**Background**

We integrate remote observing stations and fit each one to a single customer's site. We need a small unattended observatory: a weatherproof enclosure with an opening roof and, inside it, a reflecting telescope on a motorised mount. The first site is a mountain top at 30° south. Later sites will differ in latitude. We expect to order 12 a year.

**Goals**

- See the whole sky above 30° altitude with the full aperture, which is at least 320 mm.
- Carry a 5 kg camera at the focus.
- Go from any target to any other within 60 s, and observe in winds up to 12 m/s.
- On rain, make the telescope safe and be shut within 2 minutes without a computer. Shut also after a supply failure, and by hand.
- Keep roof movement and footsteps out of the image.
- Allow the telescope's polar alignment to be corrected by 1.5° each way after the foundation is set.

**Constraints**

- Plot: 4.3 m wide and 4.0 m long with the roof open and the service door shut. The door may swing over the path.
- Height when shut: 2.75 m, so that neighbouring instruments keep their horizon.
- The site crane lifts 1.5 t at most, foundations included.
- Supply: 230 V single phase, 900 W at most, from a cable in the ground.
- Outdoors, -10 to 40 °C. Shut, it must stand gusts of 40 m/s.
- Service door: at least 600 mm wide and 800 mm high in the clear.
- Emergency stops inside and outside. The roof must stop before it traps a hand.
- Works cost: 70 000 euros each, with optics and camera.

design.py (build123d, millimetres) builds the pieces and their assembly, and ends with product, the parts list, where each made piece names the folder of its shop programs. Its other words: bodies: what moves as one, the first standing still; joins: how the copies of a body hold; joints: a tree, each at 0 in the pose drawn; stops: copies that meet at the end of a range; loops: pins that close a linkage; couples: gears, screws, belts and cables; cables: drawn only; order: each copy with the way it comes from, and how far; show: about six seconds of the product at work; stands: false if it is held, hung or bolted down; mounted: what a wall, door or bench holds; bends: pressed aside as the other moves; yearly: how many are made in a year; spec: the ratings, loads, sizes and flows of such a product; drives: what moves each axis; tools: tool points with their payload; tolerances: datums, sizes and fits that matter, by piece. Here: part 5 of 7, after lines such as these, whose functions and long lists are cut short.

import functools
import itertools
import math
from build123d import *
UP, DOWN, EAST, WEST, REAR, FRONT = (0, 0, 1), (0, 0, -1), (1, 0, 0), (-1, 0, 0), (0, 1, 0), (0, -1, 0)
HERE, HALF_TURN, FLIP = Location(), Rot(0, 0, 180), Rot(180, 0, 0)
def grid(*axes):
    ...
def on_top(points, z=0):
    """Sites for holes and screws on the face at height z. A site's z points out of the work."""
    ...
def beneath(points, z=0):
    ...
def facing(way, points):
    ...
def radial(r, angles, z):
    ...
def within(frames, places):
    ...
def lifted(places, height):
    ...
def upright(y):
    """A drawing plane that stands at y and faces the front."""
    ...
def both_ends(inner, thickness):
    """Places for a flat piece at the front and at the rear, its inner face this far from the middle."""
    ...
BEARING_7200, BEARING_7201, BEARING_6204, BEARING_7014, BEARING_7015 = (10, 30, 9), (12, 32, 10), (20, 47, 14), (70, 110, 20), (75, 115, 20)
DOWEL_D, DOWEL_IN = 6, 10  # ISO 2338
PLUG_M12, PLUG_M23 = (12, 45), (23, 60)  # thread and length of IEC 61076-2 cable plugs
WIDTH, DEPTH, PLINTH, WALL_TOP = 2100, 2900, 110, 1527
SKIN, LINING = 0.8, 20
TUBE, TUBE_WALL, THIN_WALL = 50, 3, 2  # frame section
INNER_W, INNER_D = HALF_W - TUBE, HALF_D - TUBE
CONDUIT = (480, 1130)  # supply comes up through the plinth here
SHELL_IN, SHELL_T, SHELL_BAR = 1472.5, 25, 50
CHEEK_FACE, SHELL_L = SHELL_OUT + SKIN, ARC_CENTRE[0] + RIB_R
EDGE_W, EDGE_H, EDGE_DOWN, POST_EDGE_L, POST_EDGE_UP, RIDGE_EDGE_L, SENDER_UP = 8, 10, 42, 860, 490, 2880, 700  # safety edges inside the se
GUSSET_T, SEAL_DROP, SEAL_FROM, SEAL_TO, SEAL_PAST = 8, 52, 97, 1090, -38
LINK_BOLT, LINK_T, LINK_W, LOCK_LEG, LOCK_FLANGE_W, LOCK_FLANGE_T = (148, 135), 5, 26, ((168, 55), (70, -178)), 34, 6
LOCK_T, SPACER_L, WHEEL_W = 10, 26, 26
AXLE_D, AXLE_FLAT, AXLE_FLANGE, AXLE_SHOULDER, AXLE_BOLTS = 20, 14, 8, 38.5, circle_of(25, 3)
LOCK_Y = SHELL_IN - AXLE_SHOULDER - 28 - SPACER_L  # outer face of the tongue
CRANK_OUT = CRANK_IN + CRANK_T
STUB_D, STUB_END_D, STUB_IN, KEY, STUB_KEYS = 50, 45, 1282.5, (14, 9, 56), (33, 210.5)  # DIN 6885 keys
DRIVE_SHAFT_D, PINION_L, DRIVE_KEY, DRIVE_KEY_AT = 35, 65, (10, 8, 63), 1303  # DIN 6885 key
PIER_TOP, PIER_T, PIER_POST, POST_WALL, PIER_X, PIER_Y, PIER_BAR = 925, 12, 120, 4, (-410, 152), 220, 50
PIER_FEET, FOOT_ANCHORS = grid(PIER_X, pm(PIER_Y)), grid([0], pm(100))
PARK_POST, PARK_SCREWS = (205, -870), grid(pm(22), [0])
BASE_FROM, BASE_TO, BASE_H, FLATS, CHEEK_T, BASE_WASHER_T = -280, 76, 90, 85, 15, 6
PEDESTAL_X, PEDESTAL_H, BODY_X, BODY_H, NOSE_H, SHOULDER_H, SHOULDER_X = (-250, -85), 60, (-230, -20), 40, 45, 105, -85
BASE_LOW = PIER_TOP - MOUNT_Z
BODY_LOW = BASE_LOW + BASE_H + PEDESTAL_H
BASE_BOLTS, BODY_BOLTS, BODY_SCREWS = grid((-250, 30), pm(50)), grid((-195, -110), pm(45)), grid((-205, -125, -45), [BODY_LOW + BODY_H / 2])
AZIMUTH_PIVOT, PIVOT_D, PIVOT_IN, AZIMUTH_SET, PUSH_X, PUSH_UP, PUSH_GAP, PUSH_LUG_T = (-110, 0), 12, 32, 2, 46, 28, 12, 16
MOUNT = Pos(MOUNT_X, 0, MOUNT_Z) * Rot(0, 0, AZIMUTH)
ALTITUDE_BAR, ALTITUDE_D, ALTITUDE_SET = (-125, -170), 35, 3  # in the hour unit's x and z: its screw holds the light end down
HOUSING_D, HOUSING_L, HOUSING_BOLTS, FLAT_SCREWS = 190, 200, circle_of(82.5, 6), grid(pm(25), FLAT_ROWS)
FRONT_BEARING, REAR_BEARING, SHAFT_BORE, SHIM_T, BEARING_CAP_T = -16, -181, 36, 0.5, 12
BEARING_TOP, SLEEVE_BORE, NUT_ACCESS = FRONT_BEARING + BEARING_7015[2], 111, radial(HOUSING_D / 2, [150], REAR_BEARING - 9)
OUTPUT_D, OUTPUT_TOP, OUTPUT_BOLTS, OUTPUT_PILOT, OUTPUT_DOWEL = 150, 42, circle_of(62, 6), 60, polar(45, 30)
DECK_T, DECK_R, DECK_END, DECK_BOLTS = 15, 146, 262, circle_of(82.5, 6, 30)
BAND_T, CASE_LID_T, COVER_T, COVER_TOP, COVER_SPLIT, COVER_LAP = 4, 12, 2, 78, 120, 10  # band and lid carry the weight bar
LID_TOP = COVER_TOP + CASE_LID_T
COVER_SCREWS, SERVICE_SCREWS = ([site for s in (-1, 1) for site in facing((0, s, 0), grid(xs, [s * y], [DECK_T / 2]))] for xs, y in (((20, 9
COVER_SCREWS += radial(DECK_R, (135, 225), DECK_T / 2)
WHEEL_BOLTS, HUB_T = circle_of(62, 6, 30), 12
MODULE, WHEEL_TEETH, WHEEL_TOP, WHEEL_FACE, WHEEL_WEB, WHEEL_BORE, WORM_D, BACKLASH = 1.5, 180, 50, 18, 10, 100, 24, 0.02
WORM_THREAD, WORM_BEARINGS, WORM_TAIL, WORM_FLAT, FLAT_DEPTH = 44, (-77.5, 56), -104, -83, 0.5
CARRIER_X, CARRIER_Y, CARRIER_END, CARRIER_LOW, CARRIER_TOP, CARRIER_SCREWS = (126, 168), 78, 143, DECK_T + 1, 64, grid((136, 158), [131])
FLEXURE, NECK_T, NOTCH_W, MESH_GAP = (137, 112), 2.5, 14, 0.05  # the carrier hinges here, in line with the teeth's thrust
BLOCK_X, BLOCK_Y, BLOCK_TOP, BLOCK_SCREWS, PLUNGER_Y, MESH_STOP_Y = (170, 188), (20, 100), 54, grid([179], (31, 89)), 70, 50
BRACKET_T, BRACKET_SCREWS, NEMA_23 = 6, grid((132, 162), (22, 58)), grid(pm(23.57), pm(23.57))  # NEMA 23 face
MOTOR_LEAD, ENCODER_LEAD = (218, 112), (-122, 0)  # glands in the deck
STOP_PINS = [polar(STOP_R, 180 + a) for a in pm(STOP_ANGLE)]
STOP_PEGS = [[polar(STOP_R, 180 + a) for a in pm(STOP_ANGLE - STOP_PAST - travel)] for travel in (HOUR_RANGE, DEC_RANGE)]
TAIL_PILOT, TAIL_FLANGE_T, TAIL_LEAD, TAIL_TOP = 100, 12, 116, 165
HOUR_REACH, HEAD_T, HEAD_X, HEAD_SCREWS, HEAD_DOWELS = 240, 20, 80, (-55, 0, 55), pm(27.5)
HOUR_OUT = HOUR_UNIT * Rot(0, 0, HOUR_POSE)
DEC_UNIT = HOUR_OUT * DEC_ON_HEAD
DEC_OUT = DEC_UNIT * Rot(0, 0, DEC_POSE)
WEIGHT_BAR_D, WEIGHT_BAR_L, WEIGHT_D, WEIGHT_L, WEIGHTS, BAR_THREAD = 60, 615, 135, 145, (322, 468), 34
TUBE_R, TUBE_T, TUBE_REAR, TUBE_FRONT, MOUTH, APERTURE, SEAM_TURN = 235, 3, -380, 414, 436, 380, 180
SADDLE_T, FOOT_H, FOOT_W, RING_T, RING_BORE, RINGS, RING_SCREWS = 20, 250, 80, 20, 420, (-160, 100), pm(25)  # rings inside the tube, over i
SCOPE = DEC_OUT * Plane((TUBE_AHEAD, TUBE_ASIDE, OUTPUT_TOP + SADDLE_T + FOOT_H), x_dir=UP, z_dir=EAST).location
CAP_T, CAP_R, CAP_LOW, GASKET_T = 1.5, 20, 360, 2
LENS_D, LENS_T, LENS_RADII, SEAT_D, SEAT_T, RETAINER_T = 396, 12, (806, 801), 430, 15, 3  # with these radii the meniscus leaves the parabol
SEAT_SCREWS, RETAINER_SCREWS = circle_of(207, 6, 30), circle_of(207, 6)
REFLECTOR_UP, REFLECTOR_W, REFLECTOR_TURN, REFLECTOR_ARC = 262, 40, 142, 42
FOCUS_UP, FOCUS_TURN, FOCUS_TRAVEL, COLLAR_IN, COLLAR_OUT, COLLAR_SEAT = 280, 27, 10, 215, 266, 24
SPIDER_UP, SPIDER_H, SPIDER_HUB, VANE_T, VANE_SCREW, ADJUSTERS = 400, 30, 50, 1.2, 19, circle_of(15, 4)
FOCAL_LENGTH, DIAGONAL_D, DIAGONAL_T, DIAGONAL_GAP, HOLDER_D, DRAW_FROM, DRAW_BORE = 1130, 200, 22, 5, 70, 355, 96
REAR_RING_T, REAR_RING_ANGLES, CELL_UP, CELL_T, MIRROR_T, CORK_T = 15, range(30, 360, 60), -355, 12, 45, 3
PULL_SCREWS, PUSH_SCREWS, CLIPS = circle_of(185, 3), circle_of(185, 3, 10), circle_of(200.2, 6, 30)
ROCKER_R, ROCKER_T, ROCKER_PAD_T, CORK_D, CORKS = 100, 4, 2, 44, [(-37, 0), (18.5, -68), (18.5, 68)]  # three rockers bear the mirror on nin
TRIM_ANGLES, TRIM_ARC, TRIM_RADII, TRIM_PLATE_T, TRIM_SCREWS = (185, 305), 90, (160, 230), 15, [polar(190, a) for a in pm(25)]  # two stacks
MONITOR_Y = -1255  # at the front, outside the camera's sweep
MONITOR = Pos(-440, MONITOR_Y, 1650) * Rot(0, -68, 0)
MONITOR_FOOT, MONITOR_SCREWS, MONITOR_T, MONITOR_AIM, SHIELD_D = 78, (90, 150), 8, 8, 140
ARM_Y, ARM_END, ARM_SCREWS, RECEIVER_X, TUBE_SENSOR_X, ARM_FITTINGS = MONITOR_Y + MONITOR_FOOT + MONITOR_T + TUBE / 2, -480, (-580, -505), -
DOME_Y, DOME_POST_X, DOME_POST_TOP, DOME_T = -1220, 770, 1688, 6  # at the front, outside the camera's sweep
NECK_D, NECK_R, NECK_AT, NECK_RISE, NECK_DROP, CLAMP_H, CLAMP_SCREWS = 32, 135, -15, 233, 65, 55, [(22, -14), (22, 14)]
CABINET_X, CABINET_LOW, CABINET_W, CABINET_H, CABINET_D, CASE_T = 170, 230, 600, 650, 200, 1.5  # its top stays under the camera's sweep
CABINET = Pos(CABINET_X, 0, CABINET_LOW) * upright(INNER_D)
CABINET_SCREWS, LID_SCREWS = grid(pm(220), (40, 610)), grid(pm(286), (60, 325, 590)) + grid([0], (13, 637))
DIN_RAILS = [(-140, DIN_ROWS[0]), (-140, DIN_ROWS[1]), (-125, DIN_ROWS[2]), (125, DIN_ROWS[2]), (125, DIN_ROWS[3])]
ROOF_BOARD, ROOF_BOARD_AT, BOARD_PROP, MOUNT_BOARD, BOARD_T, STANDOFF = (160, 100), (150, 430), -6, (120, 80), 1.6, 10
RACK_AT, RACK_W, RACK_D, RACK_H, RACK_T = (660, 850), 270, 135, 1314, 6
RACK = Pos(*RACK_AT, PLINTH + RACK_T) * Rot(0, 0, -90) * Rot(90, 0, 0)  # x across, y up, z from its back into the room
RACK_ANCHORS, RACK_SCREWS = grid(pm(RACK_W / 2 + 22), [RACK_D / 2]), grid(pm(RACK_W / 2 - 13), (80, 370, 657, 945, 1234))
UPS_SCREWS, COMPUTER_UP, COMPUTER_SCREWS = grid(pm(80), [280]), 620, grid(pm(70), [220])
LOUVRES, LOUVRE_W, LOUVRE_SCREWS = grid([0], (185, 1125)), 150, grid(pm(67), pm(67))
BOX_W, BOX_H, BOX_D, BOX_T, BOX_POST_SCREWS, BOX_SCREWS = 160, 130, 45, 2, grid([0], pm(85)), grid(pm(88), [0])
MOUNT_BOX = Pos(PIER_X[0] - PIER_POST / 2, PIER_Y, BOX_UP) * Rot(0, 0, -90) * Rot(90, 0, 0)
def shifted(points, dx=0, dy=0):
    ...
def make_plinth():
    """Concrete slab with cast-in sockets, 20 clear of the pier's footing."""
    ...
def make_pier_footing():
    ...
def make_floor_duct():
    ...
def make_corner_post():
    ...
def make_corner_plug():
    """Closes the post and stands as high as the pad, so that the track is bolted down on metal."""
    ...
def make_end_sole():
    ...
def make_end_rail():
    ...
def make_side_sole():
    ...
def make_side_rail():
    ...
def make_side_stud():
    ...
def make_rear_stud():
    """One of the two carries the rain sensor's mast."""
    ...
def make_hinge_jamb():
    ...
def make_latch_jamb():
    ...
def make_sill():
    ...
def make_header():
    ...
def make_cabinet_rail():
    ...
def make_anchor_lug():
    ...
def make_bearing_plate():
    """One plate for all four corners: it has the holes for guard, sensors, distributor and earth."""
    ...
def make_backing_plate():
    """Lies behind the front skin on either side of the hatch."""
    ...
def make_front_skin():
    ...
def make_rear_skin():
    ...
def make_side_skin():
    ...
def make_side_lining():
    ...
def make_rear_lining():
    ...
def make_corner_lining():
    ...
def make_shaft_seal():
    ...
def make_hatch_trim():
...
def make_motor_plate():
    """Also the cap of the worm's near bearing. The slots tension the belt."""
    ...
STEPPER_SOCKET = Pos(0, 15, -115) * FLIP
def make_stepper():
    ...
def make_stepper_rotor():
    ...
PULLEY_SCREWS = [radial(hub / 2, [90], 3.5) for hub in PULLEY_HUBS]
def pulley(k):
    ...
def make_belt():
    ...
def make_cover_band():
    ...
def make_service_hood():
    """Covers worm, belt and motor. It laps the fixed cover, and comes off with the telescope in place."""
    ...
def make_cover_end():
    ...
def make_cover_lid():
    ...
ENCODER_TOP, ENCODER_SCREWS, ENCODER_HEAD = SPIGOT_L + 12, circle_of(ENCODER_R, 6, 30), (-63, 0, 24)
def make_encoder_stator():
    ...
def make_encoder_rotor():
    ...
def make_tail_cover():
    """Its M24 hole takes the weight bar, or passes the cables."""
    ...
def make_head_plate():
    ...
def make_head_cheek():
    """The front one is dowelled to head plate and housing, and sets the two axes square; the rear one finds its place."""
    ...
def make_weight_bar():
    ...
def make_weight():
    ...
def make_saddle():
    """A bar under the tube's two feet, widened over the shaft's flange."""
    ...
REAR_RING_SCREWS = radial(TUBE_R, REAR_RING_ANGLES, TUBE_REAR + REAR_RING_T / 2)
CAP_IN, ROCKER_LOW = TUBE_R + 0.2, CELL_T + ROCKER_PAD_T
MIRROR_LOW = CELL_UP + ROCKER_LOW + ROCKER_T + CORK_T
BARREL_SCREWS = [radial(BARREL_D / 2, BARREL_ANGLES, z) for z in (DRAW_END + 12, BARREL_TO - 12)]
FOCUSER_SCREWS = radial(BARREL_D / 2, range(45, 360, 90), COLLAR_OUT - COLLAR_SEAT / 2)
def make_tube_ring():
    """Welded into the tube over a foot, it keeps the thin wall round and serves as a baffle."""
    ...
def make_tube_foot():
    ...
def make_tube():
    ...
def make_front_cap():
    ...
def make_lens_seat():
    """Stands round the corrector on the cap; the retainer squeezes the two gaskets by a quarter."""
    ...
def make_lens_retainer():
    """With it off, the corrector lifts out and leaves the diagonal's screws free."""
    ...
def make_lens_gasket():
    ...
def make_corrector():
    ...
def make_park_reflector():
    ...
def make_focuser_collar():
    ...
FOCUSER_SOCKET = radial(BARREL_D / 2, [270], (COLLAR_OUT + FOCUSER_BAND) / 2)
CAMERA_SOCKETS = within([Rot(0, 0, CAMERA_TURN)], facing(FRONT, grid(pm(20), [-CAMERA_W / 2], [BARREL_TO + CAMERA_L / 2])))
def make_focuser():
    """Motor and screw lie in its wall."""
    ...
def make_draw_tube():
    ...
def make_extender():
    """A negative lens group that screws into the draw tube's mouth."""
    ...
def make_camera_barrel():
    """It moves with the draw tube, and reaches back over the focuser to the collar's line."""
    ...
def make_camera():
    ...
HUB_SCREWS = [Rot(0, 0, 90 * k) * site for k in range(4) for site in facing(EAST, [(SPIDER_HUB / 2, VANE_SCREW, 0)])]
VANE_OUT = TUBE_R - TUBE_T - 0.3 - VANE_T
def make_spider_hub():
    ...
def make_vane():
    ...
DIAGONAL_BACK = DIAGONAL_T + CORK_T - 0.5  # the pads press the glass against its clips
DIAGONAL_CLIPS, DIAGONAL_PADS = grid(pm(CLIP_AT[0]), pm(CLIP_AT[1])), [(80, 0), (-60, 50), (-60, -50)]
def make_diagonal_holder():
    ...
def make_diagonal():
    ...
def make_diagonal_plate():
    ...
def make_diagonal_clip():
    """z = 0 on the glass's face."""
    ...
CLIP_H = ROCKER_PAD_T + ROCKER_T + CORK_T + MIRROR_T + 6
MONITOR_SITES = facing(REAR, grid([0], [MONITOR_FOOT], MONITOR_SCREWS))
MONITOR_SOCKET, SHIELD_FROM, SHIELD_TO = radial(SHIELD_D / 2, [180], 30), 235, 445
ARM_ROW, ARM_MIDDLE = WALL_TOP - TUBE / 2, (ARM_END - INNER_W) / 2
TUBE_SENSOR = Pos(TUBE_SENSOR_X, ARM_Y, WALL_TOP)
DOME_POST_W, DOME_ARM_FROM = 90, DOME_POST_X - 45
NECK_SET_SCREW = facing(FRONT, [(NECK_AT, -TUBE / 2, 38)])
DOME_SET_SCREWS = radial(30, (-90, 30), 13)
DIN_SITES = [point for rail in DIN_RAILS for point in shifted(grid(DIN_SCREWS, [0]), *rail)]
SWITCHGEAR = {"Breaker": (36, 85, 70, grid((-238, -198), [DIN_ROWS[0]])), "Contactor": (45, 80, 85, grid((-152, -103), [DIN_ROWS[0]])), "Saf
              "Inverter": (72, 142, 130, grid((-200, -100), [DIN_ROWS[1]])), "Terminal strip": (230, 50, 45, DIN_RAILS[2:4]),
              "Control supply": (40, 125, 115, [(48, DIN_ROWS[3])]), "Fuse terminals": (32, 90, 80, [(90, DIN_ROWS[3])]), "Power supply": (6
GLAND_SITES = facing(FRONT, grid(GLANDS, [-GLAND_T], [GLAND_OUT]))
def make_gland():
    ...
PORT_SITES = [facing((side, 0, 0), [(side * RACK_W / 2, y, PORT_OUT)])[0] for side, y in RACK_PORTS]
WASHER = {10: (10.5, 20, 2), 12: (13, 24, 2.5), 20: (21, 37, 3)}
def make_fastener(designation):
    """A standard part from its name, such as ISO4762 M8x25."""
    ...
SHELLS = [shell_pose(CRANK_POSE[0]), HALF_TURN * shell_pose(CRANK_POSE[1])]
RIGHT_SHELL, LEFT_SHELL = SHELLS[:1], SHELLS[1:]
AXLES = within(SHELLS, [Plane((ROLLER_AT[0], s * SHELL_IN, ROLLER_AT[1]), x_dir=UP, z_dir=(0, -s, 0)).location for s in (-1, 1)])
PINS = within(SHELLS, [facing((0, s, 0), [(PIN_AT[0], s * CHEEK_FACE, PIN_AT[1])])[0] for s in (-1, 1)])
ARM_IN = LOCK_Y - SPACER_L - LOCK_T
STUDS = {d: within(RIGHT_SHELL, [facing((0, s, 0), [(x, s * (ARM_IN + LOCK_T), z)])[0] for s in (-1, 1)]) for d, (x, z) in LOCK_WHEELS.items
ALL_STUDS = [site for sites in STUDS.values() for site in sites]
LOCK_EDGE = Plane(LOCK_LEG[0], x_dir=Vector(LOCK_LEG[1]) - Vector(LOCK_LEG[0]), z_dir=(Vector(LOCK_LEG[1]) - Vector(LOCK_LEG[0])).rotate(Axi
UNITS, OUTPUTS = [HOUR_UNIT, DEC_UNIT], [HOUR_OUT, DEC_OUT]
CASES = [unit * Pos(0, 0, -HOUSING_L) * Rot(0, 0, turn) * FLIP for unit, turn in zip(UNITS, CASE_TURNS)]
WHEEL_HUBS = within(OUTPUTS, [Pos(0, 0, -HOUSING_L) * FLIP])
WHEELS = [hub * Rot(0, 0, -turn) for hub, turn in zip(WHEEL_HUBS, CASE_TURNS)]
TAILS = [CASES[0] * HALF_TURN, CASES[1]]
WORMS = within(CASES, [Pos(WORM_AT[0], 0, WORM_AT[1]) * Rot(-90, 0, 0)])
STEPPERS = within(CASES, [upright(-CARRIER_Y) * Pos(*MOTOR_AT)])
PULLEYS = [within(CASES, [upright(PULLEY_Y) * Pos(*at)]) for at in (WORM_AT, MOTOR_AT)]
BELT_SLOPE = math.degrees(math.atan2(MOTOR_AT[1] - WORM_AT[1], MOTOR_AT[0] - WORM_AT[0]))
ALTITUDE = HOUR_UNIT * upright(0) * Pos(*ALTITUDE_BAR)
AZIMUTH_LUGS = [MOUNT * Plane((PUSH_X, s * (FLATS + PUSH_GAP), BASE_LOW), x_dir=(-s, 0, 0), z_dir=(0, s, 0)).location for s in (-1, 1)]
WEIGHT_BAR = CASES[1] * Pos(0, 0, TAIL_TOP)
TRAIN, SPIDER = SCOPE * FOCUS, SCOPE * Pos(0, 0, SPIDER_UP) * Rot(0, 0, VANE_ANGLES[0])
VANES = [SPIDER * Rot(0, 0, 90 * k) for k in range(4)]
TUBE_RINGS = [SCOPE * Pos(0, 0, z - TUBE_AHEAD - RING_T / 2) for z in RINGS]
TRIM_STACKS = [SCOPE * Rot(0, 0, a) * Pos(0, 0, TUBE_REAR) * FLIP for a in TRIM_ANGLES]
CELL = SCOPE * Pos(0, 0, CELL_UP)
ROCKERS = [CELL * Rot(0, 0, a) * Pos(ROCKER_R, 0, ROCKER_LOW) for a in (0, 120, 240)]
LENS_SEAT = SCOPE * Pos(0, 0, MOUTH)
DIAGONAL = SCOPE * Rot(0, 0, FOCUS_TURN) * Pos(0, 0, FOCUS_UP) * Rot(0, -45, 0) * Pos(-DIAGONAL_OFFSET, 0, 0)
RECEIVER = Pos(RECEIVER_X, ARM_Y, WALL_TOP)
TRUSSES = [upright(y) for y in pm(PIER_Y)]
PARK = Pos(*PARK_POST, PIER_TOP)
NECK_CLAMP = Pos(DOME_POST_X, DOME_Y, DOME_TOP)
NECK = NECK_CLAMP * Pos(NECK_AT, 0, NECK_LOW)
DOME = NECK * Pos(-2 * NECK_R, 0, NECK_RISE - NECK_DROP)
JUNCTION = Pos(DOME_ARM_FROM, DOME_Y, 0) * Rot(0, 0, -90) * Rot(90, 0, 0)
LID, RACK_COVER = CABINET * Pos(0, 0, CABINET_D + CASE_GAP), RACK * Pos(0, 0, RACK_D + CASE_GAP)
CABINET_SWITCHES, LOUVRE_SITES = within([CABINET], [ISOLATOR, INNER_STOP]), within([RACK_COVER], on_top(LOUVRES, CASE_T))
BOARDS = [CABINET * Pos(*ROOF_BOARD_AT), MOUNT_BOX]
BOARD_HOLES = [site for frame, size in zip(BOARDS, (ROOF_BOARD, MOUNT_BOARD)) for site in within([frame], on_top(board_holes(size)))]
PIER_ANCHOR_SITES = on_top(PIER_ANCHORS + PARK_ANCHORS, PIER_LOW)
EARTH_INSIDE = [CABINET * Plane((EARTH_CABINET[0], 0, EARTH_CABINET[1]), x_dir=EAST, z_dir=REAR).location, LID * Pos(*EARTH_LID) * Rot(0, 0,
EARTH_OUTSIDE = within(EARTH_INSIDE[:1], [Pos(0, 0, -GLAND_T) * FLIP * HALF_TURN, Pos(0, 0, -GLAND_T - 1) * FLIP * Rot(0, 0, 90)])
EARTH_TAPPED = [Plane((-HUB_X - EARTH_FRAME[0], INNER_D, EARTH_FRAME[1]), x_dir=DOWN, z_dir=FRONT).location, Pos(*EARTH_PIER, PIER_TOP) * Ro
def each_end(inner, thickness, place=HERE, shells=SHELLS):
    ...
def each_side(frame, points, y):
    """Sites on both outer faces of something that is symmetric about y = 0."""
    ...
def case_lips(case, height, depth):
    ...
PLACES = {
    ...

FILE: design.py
    "Shell pin": PINS, "Pin nut": within(PINS, [Pos(0, 0, -SKIN - GUSSET_T) * FLIP]),
    "Pin washer": lifted(PINS, CRANK_OUT + 0.5 - CHEEK_FACE), "Pin screw": lifted(PINS, CRANK_OUT + 4.5 - CHEEK_FACE),
    "Axle": AXLES, "Axle bolt": within(AXLES, on_top(AXLE_BOLTS, AXLE_FLANGE)), "Axle nut": within(AXLES, beneath(AXLE_BOLTS, -GUSSET_T)),
    "Roller": lifted(AXLES, AXLE_SHOULDER),
    "Roller inner ring": within(AXLES, [Pos(0, 0, AXLE_SHOULDER + z) for z in (0, 14)]), "Roller outer ring": within(AXLES, [Pos(0, 0, AXLE_SHOULDER + z) for z in (0, 14)]),
    "Roller spacer": lifted(AXLES, AXLE_SHOULDER + 28),
    "Lock spacer": lifted(AXLES[:2], SHELL_IN - LOCK_Y) + lifted(AXLES[2:], SHELL_IN - LOCK_Y + LOCK_T),
    "Axle washer": lifted(AXLES, AXLE_END + 0.5), "Axle screw": lifted(AXLES, AXLE_END + 4.5),
    "Lock arm": each_end(ARM_IN, LOCK_T, shells=RIGHT_SHELL), "Lock tongue": each_end(LOCK_Y - LOCK_T, LOCK_T, shells=LEFT_SHELL),
    "Upper lock wheel": STUDS[max(STUDS)], "Lower lock wheel": STUDS[min(STUDS)],
    "Wheel stud": ALL_STUDS, "Stud nut": [site * Pos(0, 0, -LOCK_T - t) * FLIP for site, t in zip(ALL_STUDS, (LINK_T, LINK_T, 0, 0))],
    "Lock flange": each_end(ARM_IN + LOCK_T / 2, 0, LOCK_EDGE, RIGHT_SHELL), "Lock link": each_end(ARM_IN - LINK_T, LINK_T, shells=RIGHT_SHELL),
    "Link bolt": each_side(SHELLS[0], [LINK_BOLT], LINK_T - ARM_IN)[::-1],
    # pier
    "Pier foot": on_top(PIER_FEET + [PARK_POST], PLINTH),
    "Pier post": on_top(PIER_FEET[:1] + PIER_FEET[2:] + [PARK_POST]), "Box post": on_top(PIER_FEET[1:2]),
    "Pier brace": within(TRUSSES, [Pos(PIER_LEFT, BRACE_FEET[0]) * Rot(0, 0, 45)]), "Pier knee": within(TRUSSES, [Pos(PIER_LEFT, BRACE_FEET[1]) * Rot(0, 0, 45)]),
    "Pier spur": within(TRUSSES, [Pos(PIER_RIGHT, BRACE_FEET[2]) * Rot(0, 0, 135)]),
    "Pier rung": [Pos(x, 0, z) for x, z in grid(PIER_X, (450, 850))],
    "Pier top": [Pos(0, 0, PIER_HIGH)], "Park top": [PARK * Pos(0, 0, -PIER_T)],
    "Park sensor": [PARK], "Park screw": within([PARK], on_top(PARK_SCREWS, 4)),
    "Pier washer": PIER_ANCHOR_SITES, "Pier anchor": lifted(PIER_ANCHOR_SITES, WASHER[20][2]),
    # mount
    "Azimuth lug": AZIMUTH_LUGS, "Azimuth screw": within(AZIMUTH_LUGS, [Pos(0, PUSH_UP, 40 - PUSH_GAP)]), "Pivot pin": within([MOUNT], on_top([AZIMUTH_PIVOT], BASE_LOW - PIER_T)),
    "Mount base": [MOUNT], "Base washer": within([MOUNT], beneath(BASE_BOLTS, BASE_LOW - PIER_T)),
    "Base bolt": within([MOUNT], beneath(BASE_BOLTS, BASE_LOW - PIER_T - BASE_WASHER_T)),
    "Pedestal": [MOUNT], "Mount body": [MOUNT], "Body bolt": within([MOUNT], on_top(BODY_BOLTS, BODY_LOW + BODY_H)),
    "Base cheek": within([MOUNT], both_ends(FLATS, CHEEK_T)),
    "Cheek screw": each_side(MOUNT, BODY_SCREWS + [on_pole(*ALTITUDE_BAR)], FLATS + CHEEK_T),
    "Housing screw": [site for unit in UNITS for site in each_side(unit, FLAT_SCREWS, FLATS + CHEEK_T)],
    "Altitude bar": [ALTITUDE], "Altitude screw": within([ALTITUDE], radial(HOUSING_D / 2 + 60 + ALTITUDE_BAR[0], [180], 0)),
    "Axis housing": UNITS, "Outer sleeve": lifted(UNITS, REAR_BEARING + BEARING_7014[2]), "Inner sleeve": lifted(OUTPUTS, REAR_BEARING + BEARING_7014[2]),
    "Axis inner ring": lifted(OUTPUTS, REAR_BEARING), "Axis outer ring": lifted(UNITS, REAR_BEARING),
    "Front inner ring": lifted(OUTPUTS, FRONT_BEARING), "Front outer ring": lifted(UNITS, FRONT_BEARING),
    "Axis shaft": OUTPUTS, "Lock nut": within(OUTPUTS, [Pos(0, 0, REAR_BEARING) * FLIP]), "Access plug": within(UNITS, lifted(NUT_ACCESS, -1)),
    "Bearing shim": lifted(UNITS, BEARING_TOP), "Bearing cap": UNITS, "Cap screw": within(UNITS, on_top(HOUSING_BOLTS, BEARING_CAP_T)),
    "Wheel hub": WHEEL_HUBS, "Tail end screw": within(WHEEL_HUBS, on_top(HUB_BOLTS, WHEEL_TOP + HUB_T)), "Hub dowel": within(WHEEL_HUBS, on_top([HUB_DOWEL], WHEEL_TOP + 1 - DOWEL_IN)),
    "Worm wheel": WHEELS, "Wheel screw": within(WHEELS, on_top(WHEEL_BOLTS, WHEEL_TOP + HUB_T)),
    "Stop peg": [site for wheel, pegs in zip(WHEELS, STOP_PEGS) for site in within([wheel], beneath(pegs, WHEEL_TOP - WHEEL_WEB))],
    "Deck": CASES, "Deck screw": within(CASES, on_top(DECK_BOLTS, DECK_T)),
    "Stop pin": within(CASES, on_top(STOP_PINS)), "Stop buffer": within(CASES, on_top(STOP_PINS)), "Deck gland": within(CASES, beneath([MOTOR_LEAD, ENCODER_LEAD])),
    "Worm shim": lifted(WORMS, WORM_BEARINGS[0] - SHIM_T), "Worm carrier": CASES, "Carrier pad": CASES, "Carrier screw": within(CASES, on_top(CARRIER_SCREWS, CARRIER_TOP)),
    "Spring block": CASES, "Block screw": within(CASES, on_top(BLOCK_SCREWS, BLOCK_TOP)),
    "Spring plunger": within(CASES, [PLUNGER_SITE]), "Mesh stop screw": within(CASES, lifted([MESH_STOP_SITE], 25 + MESH_GAP)),
    "Worm": WORMS, "Worm inner ring": lifted(WORMS, WORM_BEARINGS[0]), "Worm outer ring": lifted(WORMS, WORM_BEARINGS[0]),
    "Far inner ring": lifted(WORMS, WORM_BEARINGS[1]), "Far outer ring": lifted(WORMS, WORM_BEARINGS[1]),
    "Motor plate": within(CASES, [upright(-CARRIER_Y)]), "Motor plate screw": within(CASES, within([upright(-CARRIER_Y)], on_top(BRACKET_SCREWS, BRACKET_T))),
    "Stepper": STEPPERS, "Stepper rotor": STEPPERS, "Stepper screw": within(STEPPERS, on_top(NEMA_23, BRACKET_T)),
    "Plug": within(STEPPERS, [STEPPER_SOCKET]) + within([TRAIN], FOCUSER_SOCKET + CAMERA_SOCKETS) + within([MONITOR], MONITOR_SOCKET),
    "Worm pulley": PULLEYS[0], "Motor pulley": PULLEYS[1],
    "Worm pulley screw": within(PULLEYS[0], lifted(PULLEY_SCREWS[0], -FLAT_DEPTH)), "Motor pulley screw": within(PULLEYS[1], lifted(PULLEY_SCREWS[1], -FLAT_DEPTH)),
    "Belt": within(PULLEYS[0], [Pos(0, 0, 8.5) * Rot(0, 0, BELT_SLOPE)]),
    "Cover band": CASES, "Service hood": CASES, "Cover end": CASES, "Cover lid": CASES,
    "Cover screw": within(CASES, lifted(COVER_SCREWS, BAND_T)), "Service screw": within(CASES, lifted(SERVICE_SCREWS, COVER_T)),
    "Encoder stator": CASES, "Encoder rotor": WHEEL_HUBS, "Encoder screw": within(CASES, on_top(ENCODER_SCREWS, ENCODER_TOP)),
    "Tail cover": TAILS, "Tail screw": within(TAILS, on_top(OUTPUT_BOLTS, LID_TOP + TAIL_FLANGE_T)),
    "Head plate": [HOUR_OUT], "Head cheek": within([HOUR_OUT], both_ends(FLATS, CHEEK_T)),
    "Head screw": each_side(HOUR_OUT, grid(HEAD_SCREWS, [OUTPUT_TOP + HEAD_T / 2]), FLATS + CHEEK_T),
    "Flange screw": within(OUTPUTS, on_top(OUTPUT_BOLTS, OUTPUT_TOP + HEAD_T)),
    "Dowel": lifted(within(OUTPUTS, on_top([OUTPUT_DOWEL], OUTPUT_TOP)) + within([HOUR_OUT], PLATE_DOWELS) + within([DEC_UNIT], FLAT_DOWELS), 1 - DOWEL_IN),
    "Weight bar": [WEIGHT_BAR], "Counterweight": within([WEIGHT_BAR], [Pos(0, 0, z) for z in WEIGHTS]),
    "Weight screw": within([WEIGHT_BAR], [site for z in WEIGHTS for site in radial(WEIGHT_BAR_D / 2 + 30, [0], z + WEIGHT_L / 2)]),
    "Saddle": [DEC_OUT * Pos(0, 0, OUTPUT_TOP)], "Ring screw": within([DEC_OUT], beneath(grid(RINGS, RING_SCREWS), OUTPUT_TOP + 9)),
    # telescope
    "Tube ring": TUBE_RINGS, "Tube foot": TUBE_RINGS,
    "Tube": [SCOPE], "Front cap": [SCOPE], "Park reflector": [SCOPE * Rot(0, 0, REFLECTOR_TURN - REFLECTOR_ARC / 2) * Pos(0, 0, REFLECTOR_UP - REFLECTOR_W / 2)],
    "Lens seat": [LENS_SEAT], "Seat screw": within([LENS_SEAT], beneath(SEAT_SCREWS, -CAP_T)),
    "Lens gasket": [LENS_SEAT, LENS_SEAT * Pos(0, 0, SEAT_T - GASKET_T)], "Corrector": lifted([LENS_SEAT], (SEAT_T - LENS_T) / 2),
    "Lens retainer": lifted([LENS_SEAT], SEAT_T), "Retainer screw": within([LENS_SEAT], on_top(RETAINER_SCREWS, SEAT_T + RETAINER_T)),
    "Focuser collar": [TRAIN], "Focuser": [TRAIN], "Draw tube": [TRAIN], "Focuser screw": within([TRAIN], FOCUSER_SCREWS),
    "Extender": lifted([TRAIN], DRAW_FROM), "Camera barrel": [TRAIN], "Camera": [TRAIN], "Barrel screw": within([TRAIN], BARREL_SCREWS[0] + BARREL_SCREWS[1]),
    "Spider hub": [SPIDER], "Vane": VANES, "Hub screw": within([SPIDER], lifted(HUB_SCREWS, VANE_T)),
    "Vane screw": within(VANES, radial(CAP_IN + CAP_T, [0], 0)), "Vane nut": within(VANES, facing(WEST, [(VANE_OUT, 0, 0)])),
    "Diagonal holder": [SCOPE * Rot(0, 0, FOCUS_TURN)], "Diagonal": [DIAGONAL], "Diagonal plate": lifted([DIAGONAL], DIAGONAL_BACK),
    "Diagonal clip": within([DIAGONAL], on_top(DIAGONAL_CLIPS)), "Diagonal screw": within([DIAGONAL], beneath(DIAGONAL_CLIPS, -3)),
    "Holder screw": lifted([SPIDER], SPIDER_H / 2), "Tilt screw": within([SPIDER], on_top(ADJUSTERS, 20 - SPIDER_H / 2 - DIAGONAL_GAP)),
    "Rear ring": [SCOPE], "Rear ring screw": within([SCOPE], REAR_RING_SCREWS),
    "Trim weight": TRIM_STACKS + lifted(TRIM_STACKS, TRIM_PLATE_T), "Trim screw": within(TRIM_STACKS, on_top(TRIM_SCREWS, 2 * TRIM_PLATE_T)),
    "Rocker": ROCKERS, "Rocker pad": lifted(ROCKERS, -ROCKER_PAD_T),
    "Mirror cell": [CELL], "Cork pad": within(ROCKERS, on_top(CORKS, ROCKER_T)) + within([DIAGONAL], beneath(DIAGONAL_PADS, DIAGONAL_BACK)), "Mirror": lifted([SCOPE], MIRROR_LOW),
    "Mirror clip": within([CELL], on_top(CLIPS, CELL_T)), "Clip screw": within([CELL], on_top(CLIPS, CELL_T + CLIP_H)),
    "Pull screw": within([SCOPE], beneath(PULL_SCREWS, TUBE_REAR)), "Push screw": within([CELL], beneath(PUSH_SCREWS, -30)),
    # seeing monitor and dome camera
    "Seeing monitor": [MONITOR], "Dew shield": [MONITOR], "Monitor bracket": [upright(ARM_Y - TUBE / 2)], "Monitor screw": within([MONITOR], lifted(MONITOR_SITES, MONITOR_T)),
    "Monitor arm": [Pos(ARM_MIDDLE, ARM_Y, ARM_ROW)], "Edge receiver": [RECEIVER], "Tube sensor": [TUBE_SENSOR],
    "Bracket screw": facing(FRONT, grid(ARM_SCREWS, [MONITOR_Y + MONITOR_FOOT], [ARM_ROW])) + within([CABINET], on_top(CABINET_SCREWS, CASE_T)),
    "Dome arm": [Pos((INNER_W + DOME_ARM_FROM) / 2, DOME_Y, WALL_TOP - TUBE / 2)],
    "Dome post": [Pos(DOME_POST_X, DOME_Y)], "Dome cap": lifted([NECK_CLAMP], -DOME_T),
    "Neck clamp": [NECK_CLAMP], "Neck clamp screw": within([NECK_CLAMP], on_top(CLAMP_SCREWS, CLAMP_H)),
    "Gooseneck": [NECK], "Dome camera": [DOME], "Junction box": [JUNCTION],
    "Neck set screw": within([NECK_CLAMP], lifted(NECK_SET_SCREW, NECK_D / 2 + 12 - TUBE / 2)) + within([DOME], lifted(DOME_SET_SCREWS, NECK_D / 2 + 12 - 30)),
    # cabinet, rack and mount box
    "Cabinet": [CABINET], "Cabinet top": [CABINET], "Gland plate": [CABINET], "Gland": within([CABINET], GLAND_SITES) + on_top([CONDUIT], PLINTH), "Cabinet lid": [LID],
    "Cabinet lip": case_lips(CABINET, CABINET_H, CABINET_D), "Cabinet seal": lifted([CABINET], CABINET_D),
    "Lid screw": within([LID], on_top(LID_SCREWS, CASE_T)) + within([RACK_COVER], on_top(RACK_SCREWS, CASE_T)) + within([MOUNT_BOX], on_top(BOX_SCREWS, BOX_T + 4)),
    "DIN rail": within([CABINET], on_top(DIN_RAILS, CASE_T)), "DIN screw": within([CABINET], on_top(DIN_SITES, CASE_T + 1)),
    **{name: within([CABINET], on_top(unit[3], CASE_T)) for name, unit in SWITCHGEAR.items()},
    "Isolator": CABINET_SWITCHES[:1],
    "Roof board": lifted(BOARDS[:1], STANDOFF), "Mount board": lifted(BOARDS[1:], STANDOFF),
    "Standoff": BOARD_HOLES, "Board screw": lifted(BOARD_HOLES, STANDOFF + BOARD_T),
    "Rack": [RACK], "Rack foot": [RACK], "Rack top": [RACK], "Rack lip": case_lips(RACK, RACK_H, RACK_D), "Rack seal": lifted([RACK], RACK_D), "Rack cover": [RACK_COVER],
    "Rack gland": within([RACK], PORT_SITES), "Gland nut": within(within([RACK], PORT_SITES), beneath([(0, 0)], -CASE_T)),
    "Louvre": LOUVRE_SITES, "Louvre screw": within(LOUVRE_SITES, on_top(LOUVRE_SCREWS, 4)),
    "UPS": lifted([RACK], CASE_T), "Computer": [RACK * Pos(0, COMPUTER_UP, CASE_T)],
    "Rack screw": within([RACK], beneath(UPS_SCREWS + shifted(COMPUTER_SCREWS, dy=COMPUTER_UP))),
    "Box plate": [MOUNT_BOX], "Box screw": within([MOUNT_BOX], on_top(BOX_POST_SCREWS, BOX_T)), "Box cover": lifted([MOUNT_BOX], BOX_T),
    "Lead grommet": [MOUNT_BOX * Pos(0, 0, BOX_T) * upright(BOX_H / 2 + 5)], "Feed grommet": [MOUNT_BOX * Pos(0, 0, BOX_T) * upright(7 - BOX_H / 2)],

    "Earth lug": EARTH_INSIDE + EARTH_OUTSIDE + EARTH_TAPPED, "Earth nut": lifted(EARTH_INSIDE, 1), "Main earth stud": lifted(EARTH_OUTSIDE[1:], 1),
    "Earth stud": within(EARTH_INSIDE[1:], [Pos(0, 0, -CASE_T) * FLIP]), "Earth screw": lifted(EARTH_TAPPED, 1),
}

FASTENERS = {
    "Anchor washer": "ISO7089 M12", "Anchor bolt": "ISO4017 M12x40", "Pier washer": "ISO7089 M20", "Pier anchor": "ISO4017 M20x50",
    "Wall screw": "TAPPING 4.8x13", "Hood screw": "TAPPING 4.8x9.5", "Fan screw": "TAPPING 4.8x16", "Fitting screw": "TAPPING 4.8x16", "Track screw": "TAPPING 4.8x16",
    "Hinge screw": "TAPPING 4.2x16", "Hatch sensor nut": "ISO4035 M12x1", "Limit sensor nut": "ISO4035 M12x1",
    "Post screw": "ISO7380 M8x16", "Keeper screw": "ISO7380 M8x40", "Track bolt": "ISO10642 M5x20", "Cam bolt": "ISO4017 M12x30", "Jack screw": "ISO4017 M10x50", "Jack nut": "ISO4035 M10",
    "Insert set screw": "ISO4026 M8x8", "Coupling set screw": "ISO4026 M8x16", "Pinion set screw": "ISO4026 M8x12", "Neck set screw": "ISO4026 M8x12",
    "Bearing bolt": "ISO4017 M14x45", "Bearing nut": "ISO7040 M14", "Coupling bolt": "ISO4017 M12x40", "Stand washer": "ISO7089 M10", "Stand bolt": "ISO4017 M10x30",
    "Guard screw": "ISO7380 M5x12", "Sensor bracket screw": "ISO7380 M5x12", "Distributor screw": "ISO4762 M5x16", "Shaft cap screw": "ISO10642 M10x30",
    "Skirt screw": "TAPPING 4.8x13", "Ridge screw": "TAPPING 4.8x13", "Eave screw": "TAPPING 4.8x13", "Eye nut": "ISO7040 M8",
    "Pin nut": "ISO7040 M16", "Pin screw": "ISO7380 M6x12", "Axle bolt": "ISO10642 M8x30", "Axle nut": "ISO7040 M8", "Axle screw": "ISO7380 M6x16", "Stud nut": "ISO7040 M12",
    "Park screw": "ISO4762 M5x16", "Base bolt": "ISO4017 M12x40", "Cheek screw": "ISO4762 M10x30", "Housing screw": "ISO4762 M10x30", "Altitude screw": "ISO4017 M12x60",
    "Body bolt": "ISO4762 M12x120", "Cap screw": "ISO10642 M8x25", "Tail end screw": "ISO4762 M6x25", "Hub dowel": "ISO2338 6x20", "Trim screw": "ISO7380 M8x45", "Link bolt": "ISO4017 M8x16",
    "Wheel screw": "ISO4762 M6x25", "Stop peg": "ISO4762 M8x10", "Deck screw": "ISO4762 M8x30", "Carrier screw": "ISO4762 M8x60",
    "Motor plate screw": "ISO4762 M5x16", "Stepper screw": "ISO4762 M4x12", "Worm pulley screw": "ISO4026 M4x8", "Motor pulley screw": "ISO4026 M4x5",
    "Cover screw": "ISO7380 M6x16", "Encoder screw": "ISO4762 M4x20", "Tail screw": "ISO4762 M8x25", "Head screw": "ISO4762 M8x30", "Flange screw": "ISO4762 M10x35",
    "Weight screw": "ISO4762 M12x30", "Ring screw": "ISO4762 M8x25",
    "Focuser screw": "ISO7380 M6x16", "Barrel screw": "ISO7380 M5x12", "Hub screw": "ISO7380 M5x8", "Vane screw": "ISO7380 M5x16", "Vane nut": "ISO7040 M5",
    "Holder screw": "ISO4762 M8x50", "Tilt screw": "ISO4026 M5x20", "Rear ring screw": "ISO7380 M5x12", "Clip screw": "ISO4762 M6x70", "Pull screw": "ISO4762 M8x35", "Push screw": "ISO4762 M8x30",
    "Monitor screw": "ISO7380 M8x20", "Bracket screw": "TAPPING 6.3x19", "Neck clamp screw": "ISO4762 M6x65",
    "Lid screw": "TAPPING 4.2x13", "DIN screw": "TAPPING 4.2x9.5", "Standoff": "STANDOFF M3x10", "Board screw": "ISO4762 M3x8", "Rack screw": "ISO7380 M5x12",
    "Box screw": "ISO7380 M4x10", "Cam screw": "ISO7380 M5x8", "Main earth stud": "ISO7380 M5x16", "Earth stud": "ISO7380 M5x12", "Earth screw": "ISO7380 M5x8", "Earth nut": "ISO7040 M5",
    "Stay screw": "TAPPING 4.2x9.5", "Louvre screw": "TAPPING 4.2x9.5", "Mast screw": "TAPPING 6.3x19", "Mast set screw": "ISO4026 M8x12", "Pinion guard screw": "ISO7380 M5x10",
    "Azimuth screw": "ISO4017 M12x40", "Pivot pin": "ISO2338 12x40", "Dowel": "ISO2338 6x24", "Access plug": "ISO4026 M8x8", "Block screw": "ISO4762 M8x50", "Mesh stop screw": "ISO4026 M6x25",
    "Service screw": "ISO7380 M4x10", "Seat screw": "ISO7380 M4x10", "Retainer screw": "ISO7380 M4x10", "Diagonal screw": "ISO7380 M4x35",
}


def copies(name, shape=None):
    """Every copy of a piece in its place; a standard part is built from its designation."""
    shape = shape or make_fastener(FASTENERS[name])
    return [place * shape for place in PLACES[name]]


if __name__ == "__main__":
    assembly = Compound(children=[
        *copies("Plinth", make_plinth()),  # Plinth
        *copies("Pier footing", make_pier_footing()),  # Pier footing
        *copies("Floor duct", make_floor_duct()),  # Floor duct
        *copies("Corner post", make_corner_post()),  # Corner post
        *copies("Corner plug", make_corner_plug()),  # Corner plug
        *copies("End sole", make_end_sole()),  # End sole
        *copies("End rail", make_end_rail()),  # End rail
        *copies("Side sole", make_side_sole()),  # Side sole
        *copies("Side rail", make_side_rail()),  # Side rail
        *copies("Side stud", make_side_stud()),  # Side stud
        *copies("Rear stud", make_rear_stud()),  # Rear stud
        *copies("Hinge jamb", make_hinge_jamb()),  # Hinge jamb
        *copies("Latch jamb", make_latch_jamb()),  # Latch jamb
        *copies("Sill", make_sill()),  # Sill
        *copies("Header", make_header()),  # Header
        *copies("Cabinet rail", make_cabinet_rail()),  # Cabinet rail
        *copies("Anchor lug", make_anchor_lug()),  # Anchor lug
        *copies("Bearing plate", make_bearing_plate()),  # Bearing plate
        *copies("Backing plate", make_backing_plate()),  # Backing plate
        *copies("Hatch stop", make_hatch_stop()),  # Hatch stop
        *copies("Anchor washer"),  # Anchor washer
        *copies("Anchor bolt"),  # Anchor bolt
        *copies("Front skin", make_front_skin()),  # Front skin
        *copies("Rear skin", make_rear_skin()),  # Rear skin
        *copies("Side skin", make_side_skin()),  # Side skin
        *copies("Side lining", make_side_lining()),  # Side lining
        *copies("Rear lining", make_rear_lining()),  # Rear lining
        *copies("Corner lining", make_corner_lining()),  # Corner lining
        *copies("Wall screw"),  # Wall screw
        *copies("Shaft seal", make_shaft_seal()),  # Shaft seal
        *copies("Hatch trim", make_hatch_trim()),  # Hatch trim
        *copies("Hatch seal", make_hatch_seal()),  # Hatch seal
        *copies("Hinge stile", make_hinge_stile()),  # Hinge stile
        *copies("Latch stile", make_latch_stile()),  # Latch stile
        *copies("Hatch rail", make_hatch_rail()),  # Hatch rail
        *copies("Stay rail", make_stay_rail()),  # Stay rail
        *copies("Stay channel", make_stay_channel()),  # Stay channel
        *copies("Stay foot", make_stay_foot()),  # Stay foot
        *copies("Stay arm", make_stay_arm()),  # Stay arm
        *copies("Stay screw"),  # Stay screw
        *copies("Hatch face", make_hatch_face()),  # Hatch face
        *copies("Hatch back", make_hatch_back()),  # Hatch back
        *copies("Jamb hinge", make_jamb_hinge()),  # Jamb hinge
        *copies("Leaf hinge", make_leaf_hinge()),  # Leaf hinge
        *copies("Hinge screw"),  # Hinge screw
        *copies("Latch body", make_latch_body()),  # Latch body
        *copies("Latch spindle", make_latch_spindle()),  # Latch spindle
        *copies("Latch nut", make_ring_nut()),  # Latch nut
        *copies("Latch cam", make_latch_cam()),  # Latch cam
        *copies("Cam screw"),  # Cam screw
        *copies("Hatch sensor", make_hatch_sensor()),  # Hatch sensor
        *copies("Hatch sensor nut"),  # Hatch sensor nut
        *copies("Hood flange", make_hood_flange()),  # Hood flange
        *copies("Hood", make_hood()),  # Hood
        *copies("Hood side", make_hood_side()),  # Hood side
        *copies("Hood screw"),  # Hood screw
        *copies("Fan", make_fan()),  # Fan
        *copies("Fan screw"),  # Fan screw
        *copies("Filter", make_filter()),  # Filter
        *copies("Stop plate", make_stop_plate()),  # Stop plate
        *copies("Stop surround", make_stop_surround()),  # Stop surround
        *copies("Stop button", make_stop_button()),  # Stop button
        *copies("Key switch", make_key_switch()),  # Key switch
        *copies("Control station", make_control_station()),  # Control station
        *copies("Button nut", make_ring_nut()),  # Button nut
        *copies("Warning lamp", make_warning_lamp()),  # Warning lamp
        *copies("Wall bush", make_wall_bush()),  # Wall bush
        *copies("Mast flange", make_mast_flange()),  # Mast flange
        *copies("Mast", make_mast()),  # Mast
        *copies("Mast screw"),  # Mast screw
        *copies("Mast set screw"),  # Mast set screw
        *copies("Rain sensor", make_rain_sensor()),  # Rain sensor
        *copies("Fitting screw"),  # Fitting screw
        *copies("Track pad", make_track_pad()),  # Track pad
        *copies("Track", make_track()),  # Track
        *copies("Track bolt"),  # Track bolt
        *copies("Track screw"),  # Track screw
        *copies("Keeper post", make_keeper_post()),  # Keeper post
        *copies("Buffer", make_buffer()),  # Buffer
        *copies("Post screw"),  # Post screw
        *copies("Keeper", make_keeper()),  # Keeper
        *copies("Keeper screw"),  # Keeper screw
        *copies("Bearing housing", make_bearing_housing()),  # Bearing housing
        *copies("Bearing insert", make_bearing_insert()),  # Bearing insert
        *copies("Insert set screw"),  # Insert set screw
        *copies("Bearing bolt"),  # Bearing bolt
        *copies("Bearing nut"),  # Bearing nut
        *copies("Stub shaft", make_stub_shaft()),  # Stub shaft
        *copies("Coupling key", parallel_key(KEY)),  # Coupling key
        *copies("Crank key", parallel_key(KEY)),  # Crank key
        *copies("Coupling hub", make_coupling_hub()),  # Coupling hub
        *copies("Coupling set screw"),  # Coupling set screw
        *copies("Torque tube", make_torque_tube()),  # Torque tube
        *copies("Tube flange", make_tube_flange()),  # Tube flange
        *copies("Coupling bolt"),  # Coupling bolt
        *copies("Cam bolt"),  # Cam bolt
        *copies("Chain wheel", make_chain_wheel()),  # Chain wheel
        *copies("Limit cam", make_limit_cam()),  # Limit cam
        *copies("Chain", make_chain()),  # Chain
        *copies("Gearmotor", make_gearmotor()),  # Gearmotor
        *copies("Gearmotor shaft", make_gearmotor_shaft()),  # Gearmotor shaft
        *copies("Motor plug", make_plug(*PLUG_M23)),  # Motor plug
        *copies("Motor stand", make_motor_stand()),  # Motor stand
        *copies("Stand rib", make_stand_rib()),  # Stand rib
        *copies("Jack screw"),  # Jack screw
        *copies("Jack nut"),  # Jack nut
        *copies("Stand washer"),  # Stand washer
        *copies("Stand bolt"),  # Stand bolt
        *copies("Chain pinion", make_chain_pinion()),  # Chain pinion
        *copies("Pinion key", parallel_key(DRIVE_KEY)),  # Pinion key
        *copies("Pinion set screw"),  # Pinion set screw
        *copies("Chain guard", make_chain_guard()),  # Chain guard
        *copies("Guard screw"),  # Guard screw
        *copies("Pinion guard", make_pinion_guard()),  # Pinion guard
        *copies("Pinion guard screw"),  # Pinion guard screw
        *copies("Sensor bracket", make_sensor_bracket()),  # Sensor bracket
        *copies("Sensor bracket screw"),  # Sensor bracket screw
        *copies("Limit sensor", make_proximity_sensor()),  # Limit sensor
        *copies("Limit sensor nut"),  # Limit sensor nut
        *copies("Distributor", make_distributor()),  # Distributor
        *copies("Distributor screw"),  # Distributor screw
        *copies("Crank", make_crank()),  # Crank
        *copies("Crank hub", make_crank_hub()),  # Crank hub
        *copies("Crank bush", make_crank_bush()),  # Crank bush
        *copies("Shaft cap", make_shaft_cap()),  # Shaft cap
        *copies("Shaft cap screw"),  # Shaft cap screw
        *copies("Shell rail", make_shell_rail()),  # Shell rail
        *copies("Meeting post", make_meeting_post()),  # Meeting post
        *copies("Shell brace", make_shell_brace()),  # Shell brace
        *copies("Shell tie", make_shell_tie()),  # Shell tie
        *copies("Shell beam", make_shell_beam()),  # Shell beam
        *copies("Rib", make_rib()),  # Rib
        *copies("Roller gusset", make_roller_gusset()),  # Roller gusset
        *copies("Pin gusset", make_pin_gusset()),  # Pin gusset
        *copies("Cheek", make_cheek()),  # Cheek
        *copies("Cheek lining", make_cheek_lining()),  # Cheek lining
        *copies("Edge trim", make_edge_trim()),  # Edge trim
        *copies("Skirt", make_skirt()),  # Skirt
        *copies("Skirt screw"),  # Skirt screw
        *copies("Middle panel", make_middle_panel()),  # Middle panel
        *copies("End panel", make_end_panel()),  # End panel
        *copies("Mirrored end panel", make_mirrored_end_panel()),  # Mirrored end panel
        *copies("Roof insulation", make_roof_insulation()),  # Roof insulation
        *copies("Ridge cap", make_ridge_cap()),  # Ridge cap
        *copies("Ridge upstand", make_ridge_upstand()),  # Ridge upstand
        *copies("Ridge strip", make_ridge_strip()),  # Ridge strip
        *copies("Ridge screw"),  # Ridge screw
        *copies("Eave screw"),  # Eave screw
        *copies("Eye bolt", make_eye_bolt()),  # Eye bolt
        *copies("Eye nut"),  # Eye nut
        *copies("Eye sleeve", make_eye_sleeve()),  # Eye sleeve
        *copies("Eye guard", make_eye_guard()),  # Eye guard
        *copies("Ridge plate", make_ridge_plate()),  # Ridge plate
        *copies("Corner flashing", make_corner_flashing()),  # Corner flashing
        *copies("Lower seal", make_lower_seal()),  # Lower seal
        *copies("Corner seal", make_corner_seal()),  # Corner seal
        *copies("Eave carrier", make_eave_carrier()),  # Eave carrier
        *copies("Eave seal", make_eave_seal()),  # Eave seal
        *copies("Meeting seal", make_meeting_seal()),  # Meeting seal
        *copies("Ridge seal", make_ridge_seal()),  # Ridge seal
        *copies("Post edge", safety_edge(POST_EDGE_L)),  # Post edge
        *copies("Ridge edge", safety_edge(RIDGE_EDGE_L)),  # Ridge edge
        *copies("Edge sender", make_edge_sender()),  # Edge sender
        *copies("Latch bar", make_latch_bar()),  # Latch bar
        *copies("Ridge hook", make_ridge_hook()),  # Ridge hook
        *copies("Shell pin", make_shell_pin()),  # Shell pin
        *copies("Pin nut"),  # Pin nut
        *copies("Pin washer", make_end_washer()),  # Pin washer
        *copies("Pin screw"),  # Pin screw
        *copies("Axle", make_axle()),  # Axle
        *copies("Axle bolt"),  # Axle bolt
        *copies("Axle nut"),  # Axle nut
        *copies("Roller", make_roller()),  # Roller
        *copies("Roller inner ring", inner_ring(*BEARING_6204)),  # Roller inner ring
        *copies("Roller outer ring", outer_ring(*BEARING_6204)),  # Roller outer ring
        *copies("Roller spacer", make_axle_spacer()),  # Roller spacer
        *copies("Lock spacer", make_axle_spacer()),  # Lock spacer
        *copies("Axle washer", make_end_washer()),  # Axle washer
        *copies("Axle screw"),  # Axle screw
        *copies("Lock arm", make_lock_arm()),  # Lock arm
        *copies("Lock flange", make_lock_flange()),  # Lock flange
        *copies("Lock link", make_lock_link()),  # Lock link
        *copies("Link bolt"),  # Link bolt
        *copies("Lock tongue", make_lock_tongue()),  # Lock tongue
        *copies("Upper lock wheel", make_upper_lock_wheel()),  # Upper lock wheel
        *copies("Lower lock wheel", make_lower_lock_wheel()),  # Lower lock wheel
        *copies("Wheel stud", make_wheel_stud()),  # Wheel stud
        *copies("Stud nut"),  # Stud nut
        *copies("Pier foot", make_pier_foot()),  # Pier foot
        *copies("Pier post", make_pier_post()),  # Pier post
        *copies("Box post", make_box_post()),  # Box post
        *copies("Pier brace", make_pier_brace()),  # Pier brace
        *copies("Pier knee", make_pier_knee()),  # Pier knee
        *copies("Pier spur", make_pier_spur()),  # Pier spur
        *copies("Pier rung", make_pier_rung()),  # Pier rung
        *copies("Pier top", make_pier_top()),  # Pier top
        *copies("Park top", make_park_top()),  # Park top
        *copies("Park sensor", make_park_sensor()),  # Park sensor
        *copies("Park screw"),  # Park screw
        *copies("Pier washer"),  # Pier washer
        *copies("Pier anchor"),  # Pier anchor
        *copies("Azimuth lug", make_azimuth_lug()),  # Azimuth lug
        *copies("Azimuth screw"),  # Azimuth screw
        *copies("Pivot pin"),  # Pivot pin
        *copies("Mount base", make_mount_base()),  # Mount base
        *copies("Pedestal", make_pedestal()),  # Pedestal
        *copies("Mount body", make_mount_body()),  # Mount body
        *copies("Body bolt"),  # Body bolt
        *copies("Base washer", make_base_washer()),  # Base washer
        *copies("Base bolt"),  # Base bolt
        *copies("Base cheek", make_base_cheek()),  # Base cheek
        *copies("Cheek screw"),  # Cheek screw
        *copies("Housing screw"),  # Housing screw
        *copies("Altitude bar", make_altitude_bar()),  # Altitude bar
        *copies("Altitude screw"),  # Altitude screw
        *copies("Axis housing", make_axis_housing()),  # Axis housing
        *copies("Outer sleeve", make_outer_sleeve()),  # Outer sleeve
        *copies("Inner sleeve", make_inner_sleeve()),  # Inner sleeve
        *copies("Axis inner ring", inner_ring(*BEARING_7014)),  # Axis inner ring
        *copies("Axis outer ring", outer_ring(*BEARING_7014)),  # Axis outer ring
        *copies("Front inner ring", inner_ring(*BEARING_7015)),  # Front inner ring
        *copies("Front outer ring", outer_ring(*BEARING_7015)),  # Front outer ring
        *copies("Axis shaft", make_axis_shaft()),  # Axis shaft
        *copies("Lock nut", make_lock_nut()),  # Lock nut
        *copies("Access plug"),  # Access plug
        *copies("Worm wheel", make_worm_wheel()),  # Worm wheel
        *copies("Wheel screw"),  # Wheel screw
        *copies("Wheel hub", make_wheel_hub()),  # Wheel hub
        *copies("Tail end screw"),  # Tail end screw
        *copies("Hub dowel"),  # Hub dowel
        *copies("Stop peg"),  # Stop peg
        *copies("Bearing shim", shim(105, BEARING_7015[1])),  # Bearing shim
        *copies("Bearing cap", make_bearing_cap()),  # Bearing cap
        *copies("Cap screw"),  # Cap screw
        *copies("Deck", make_deck()),  # Deck
        *copies("Deck screw"),  # Deck screw
        *copies("Stop pin", make_stop_pin()),  # Stop pin
        *copies("Stop buffer", make_stop_buffer()),  # Stop buffer
        *copies("Deck gland", make_gland()),  # Deck gland
        *copies("Worm shim", shim(26, BEARING_7201[1])),  # Worm shim
        *copies("Worm carrier", make_worm_carrier()),  # Worm carrier
        *copies("Carrier screw"),  # Carrier screw
        *copies("Carrier pad", make_carrier_pad()),  # Carrier pad
        *copies("Spring block", make_spring_block()),  # Spring block
        *copies("Block screw"),  # Block screw
        *copies("Spring plunger", make_spring_plunger()),  # Spring plunger
        *copies("Mesh stop screw"),  # Mesh stop screw
        *copies("Worm", make_worm()),  # Worm
        *copies("Worm inner ring", inner_ring(*BEARING_7201)),  # Worm inner ring
        *copies("Worm outer ring", outer_ring(*BEARING_7201)),  # Worm outer ring
        *copies("Far inner ring", thrust_ring(*BEARING_7200)),  # Far inner ring
        *copies("Far outer ring", thrust_ring(*BEARING_7200, outer=True)),  # Far outer ring
        *copies("Motor plate", make_motor_plate()),  # Motor plate
        *copies("Motor plate screw"),  # Motor plate screw
        *copies("Stepper", make_stepper()),  # Stepper
        *copies("Stepper rotor", make_stepper_rotor()),  # Stepper rotor
        *copies("Stepper screw"),  # Stepper screw
        *copies("Plug", make_plug(*PLUG_M12)),  # Plug
        *copies("Worm pulley", pulley(0)),  # Worm pulley
        *copies("Motor pulley", pulley(1)),  # Motor pulley
        *copies("Worm pulley screw"),  # Worm pulley screw
        *copies("Motor pulley screw"),  # Motor pulley screw
        *copies("Belt", make_belt()),  # Belt
        *copies("Cover band", make_cover_band()),  # Cover band
        *copies("Service hood", make_service_hood()),  # Service hood
        *copies("Cover end", make_cover_end()),  # Cover end
        *copies("Cover lid", make_cover_lid()),  # Cover lid
        *copies("Cover screw"),  # Cover screw
        *copies("Service screw"),  # Service screw
        *copies("Encoder stator", make_encoder_stator()),  # Encoder stator
        *copies("Encoder rotor", make_encoder_rotor()),  # Encoder rotor
        *copies("Encoder screw"),  # Encoder screw
        *copies("Tail cover", make_tail_cover()),  # Tail cover
        *copies("Tail screw"),  # Tail screw
        *copies("Head plate", make_head_plate()),  # Head plate
        *copies("Head cheek", make_head_cheek()),  # Head cheek
        *copies("Head screw"),  # Head screw
        *copies("Flange screw"),  # Flange screw
        *copies("Dowel"),  # Dowel
        *copies("Weight bar", make_weight_bar()),  # Weight bar
        *copies("Counterweight", make_weight()),  # Counterweight
        *copies("Weight screw"),  # Weight screw
        *copies("Saddle", make_saddle()),  # Saddle
        *copies("Ring screw"),  # Ring screw
        *copies("Tube ring", make_tube_ring()),  # Tube ring
        *copies("Tube foot", make_tube_foot()),  # Tube foot
        *copies("Tube", make_tube()),  # Tube
        *copies("Front cap", make_front_cap()),  # Front cap
        *copies("Park reflector", make_park_reflector()),  # Park reflector
        *copies("Lens seat", make_lens_seat()),  # Lens seat
        *copies("Seat screw"),  # Seat screw
        *copies("Lens gasket", make_lens_gasket()),  # Lens gasket
        *copies("Corrector", make_corrector()),  # Corrector
        *copies("Lens retainer", make_lens_retainer()),  # Lens retainer
        *copies("Retainer screw"),  # Retainer screw
        *copies("Focuser collar", make_focuser_collar()),  # Focuser collar
        *copies("Focuser", make_focuser()),  # Focuser
        *copies("Draw tube", make_draw_tube()),  # Draw tube
        *copies("Focuser screw"),  # Focuser screw
        *copies("Extender", make_extender()),  # Extender
        *copies("Camera barrel", make_camera_barrel()),  # Camera barrel
        *copies("Camera", make_camera()),  # Camera
        *copies("Barrel screw"),  # Barrel screw
        *copies("Spider hub", make_spider_hub()),  # Spider hub
        *copies("Vane", make_vane()),  # Vane
        *copies("Hub screw"),  # Hub screw
        *copies("Vane screw"),  # Vane screw
        *copies("Vane nut"),  # Vane nut
        *copies("Diagonal holder", make_diagonal_holder()),  # Diagonal holder
        *copies("Diagonal", make_diagonal()),  # Diagonal
        *copies("Diagonal plate", make_diagonal_plate()),  # Diagonal plate
        *copies("Diagonal clip", make_diagonal_clip()),  # Diagonal clip
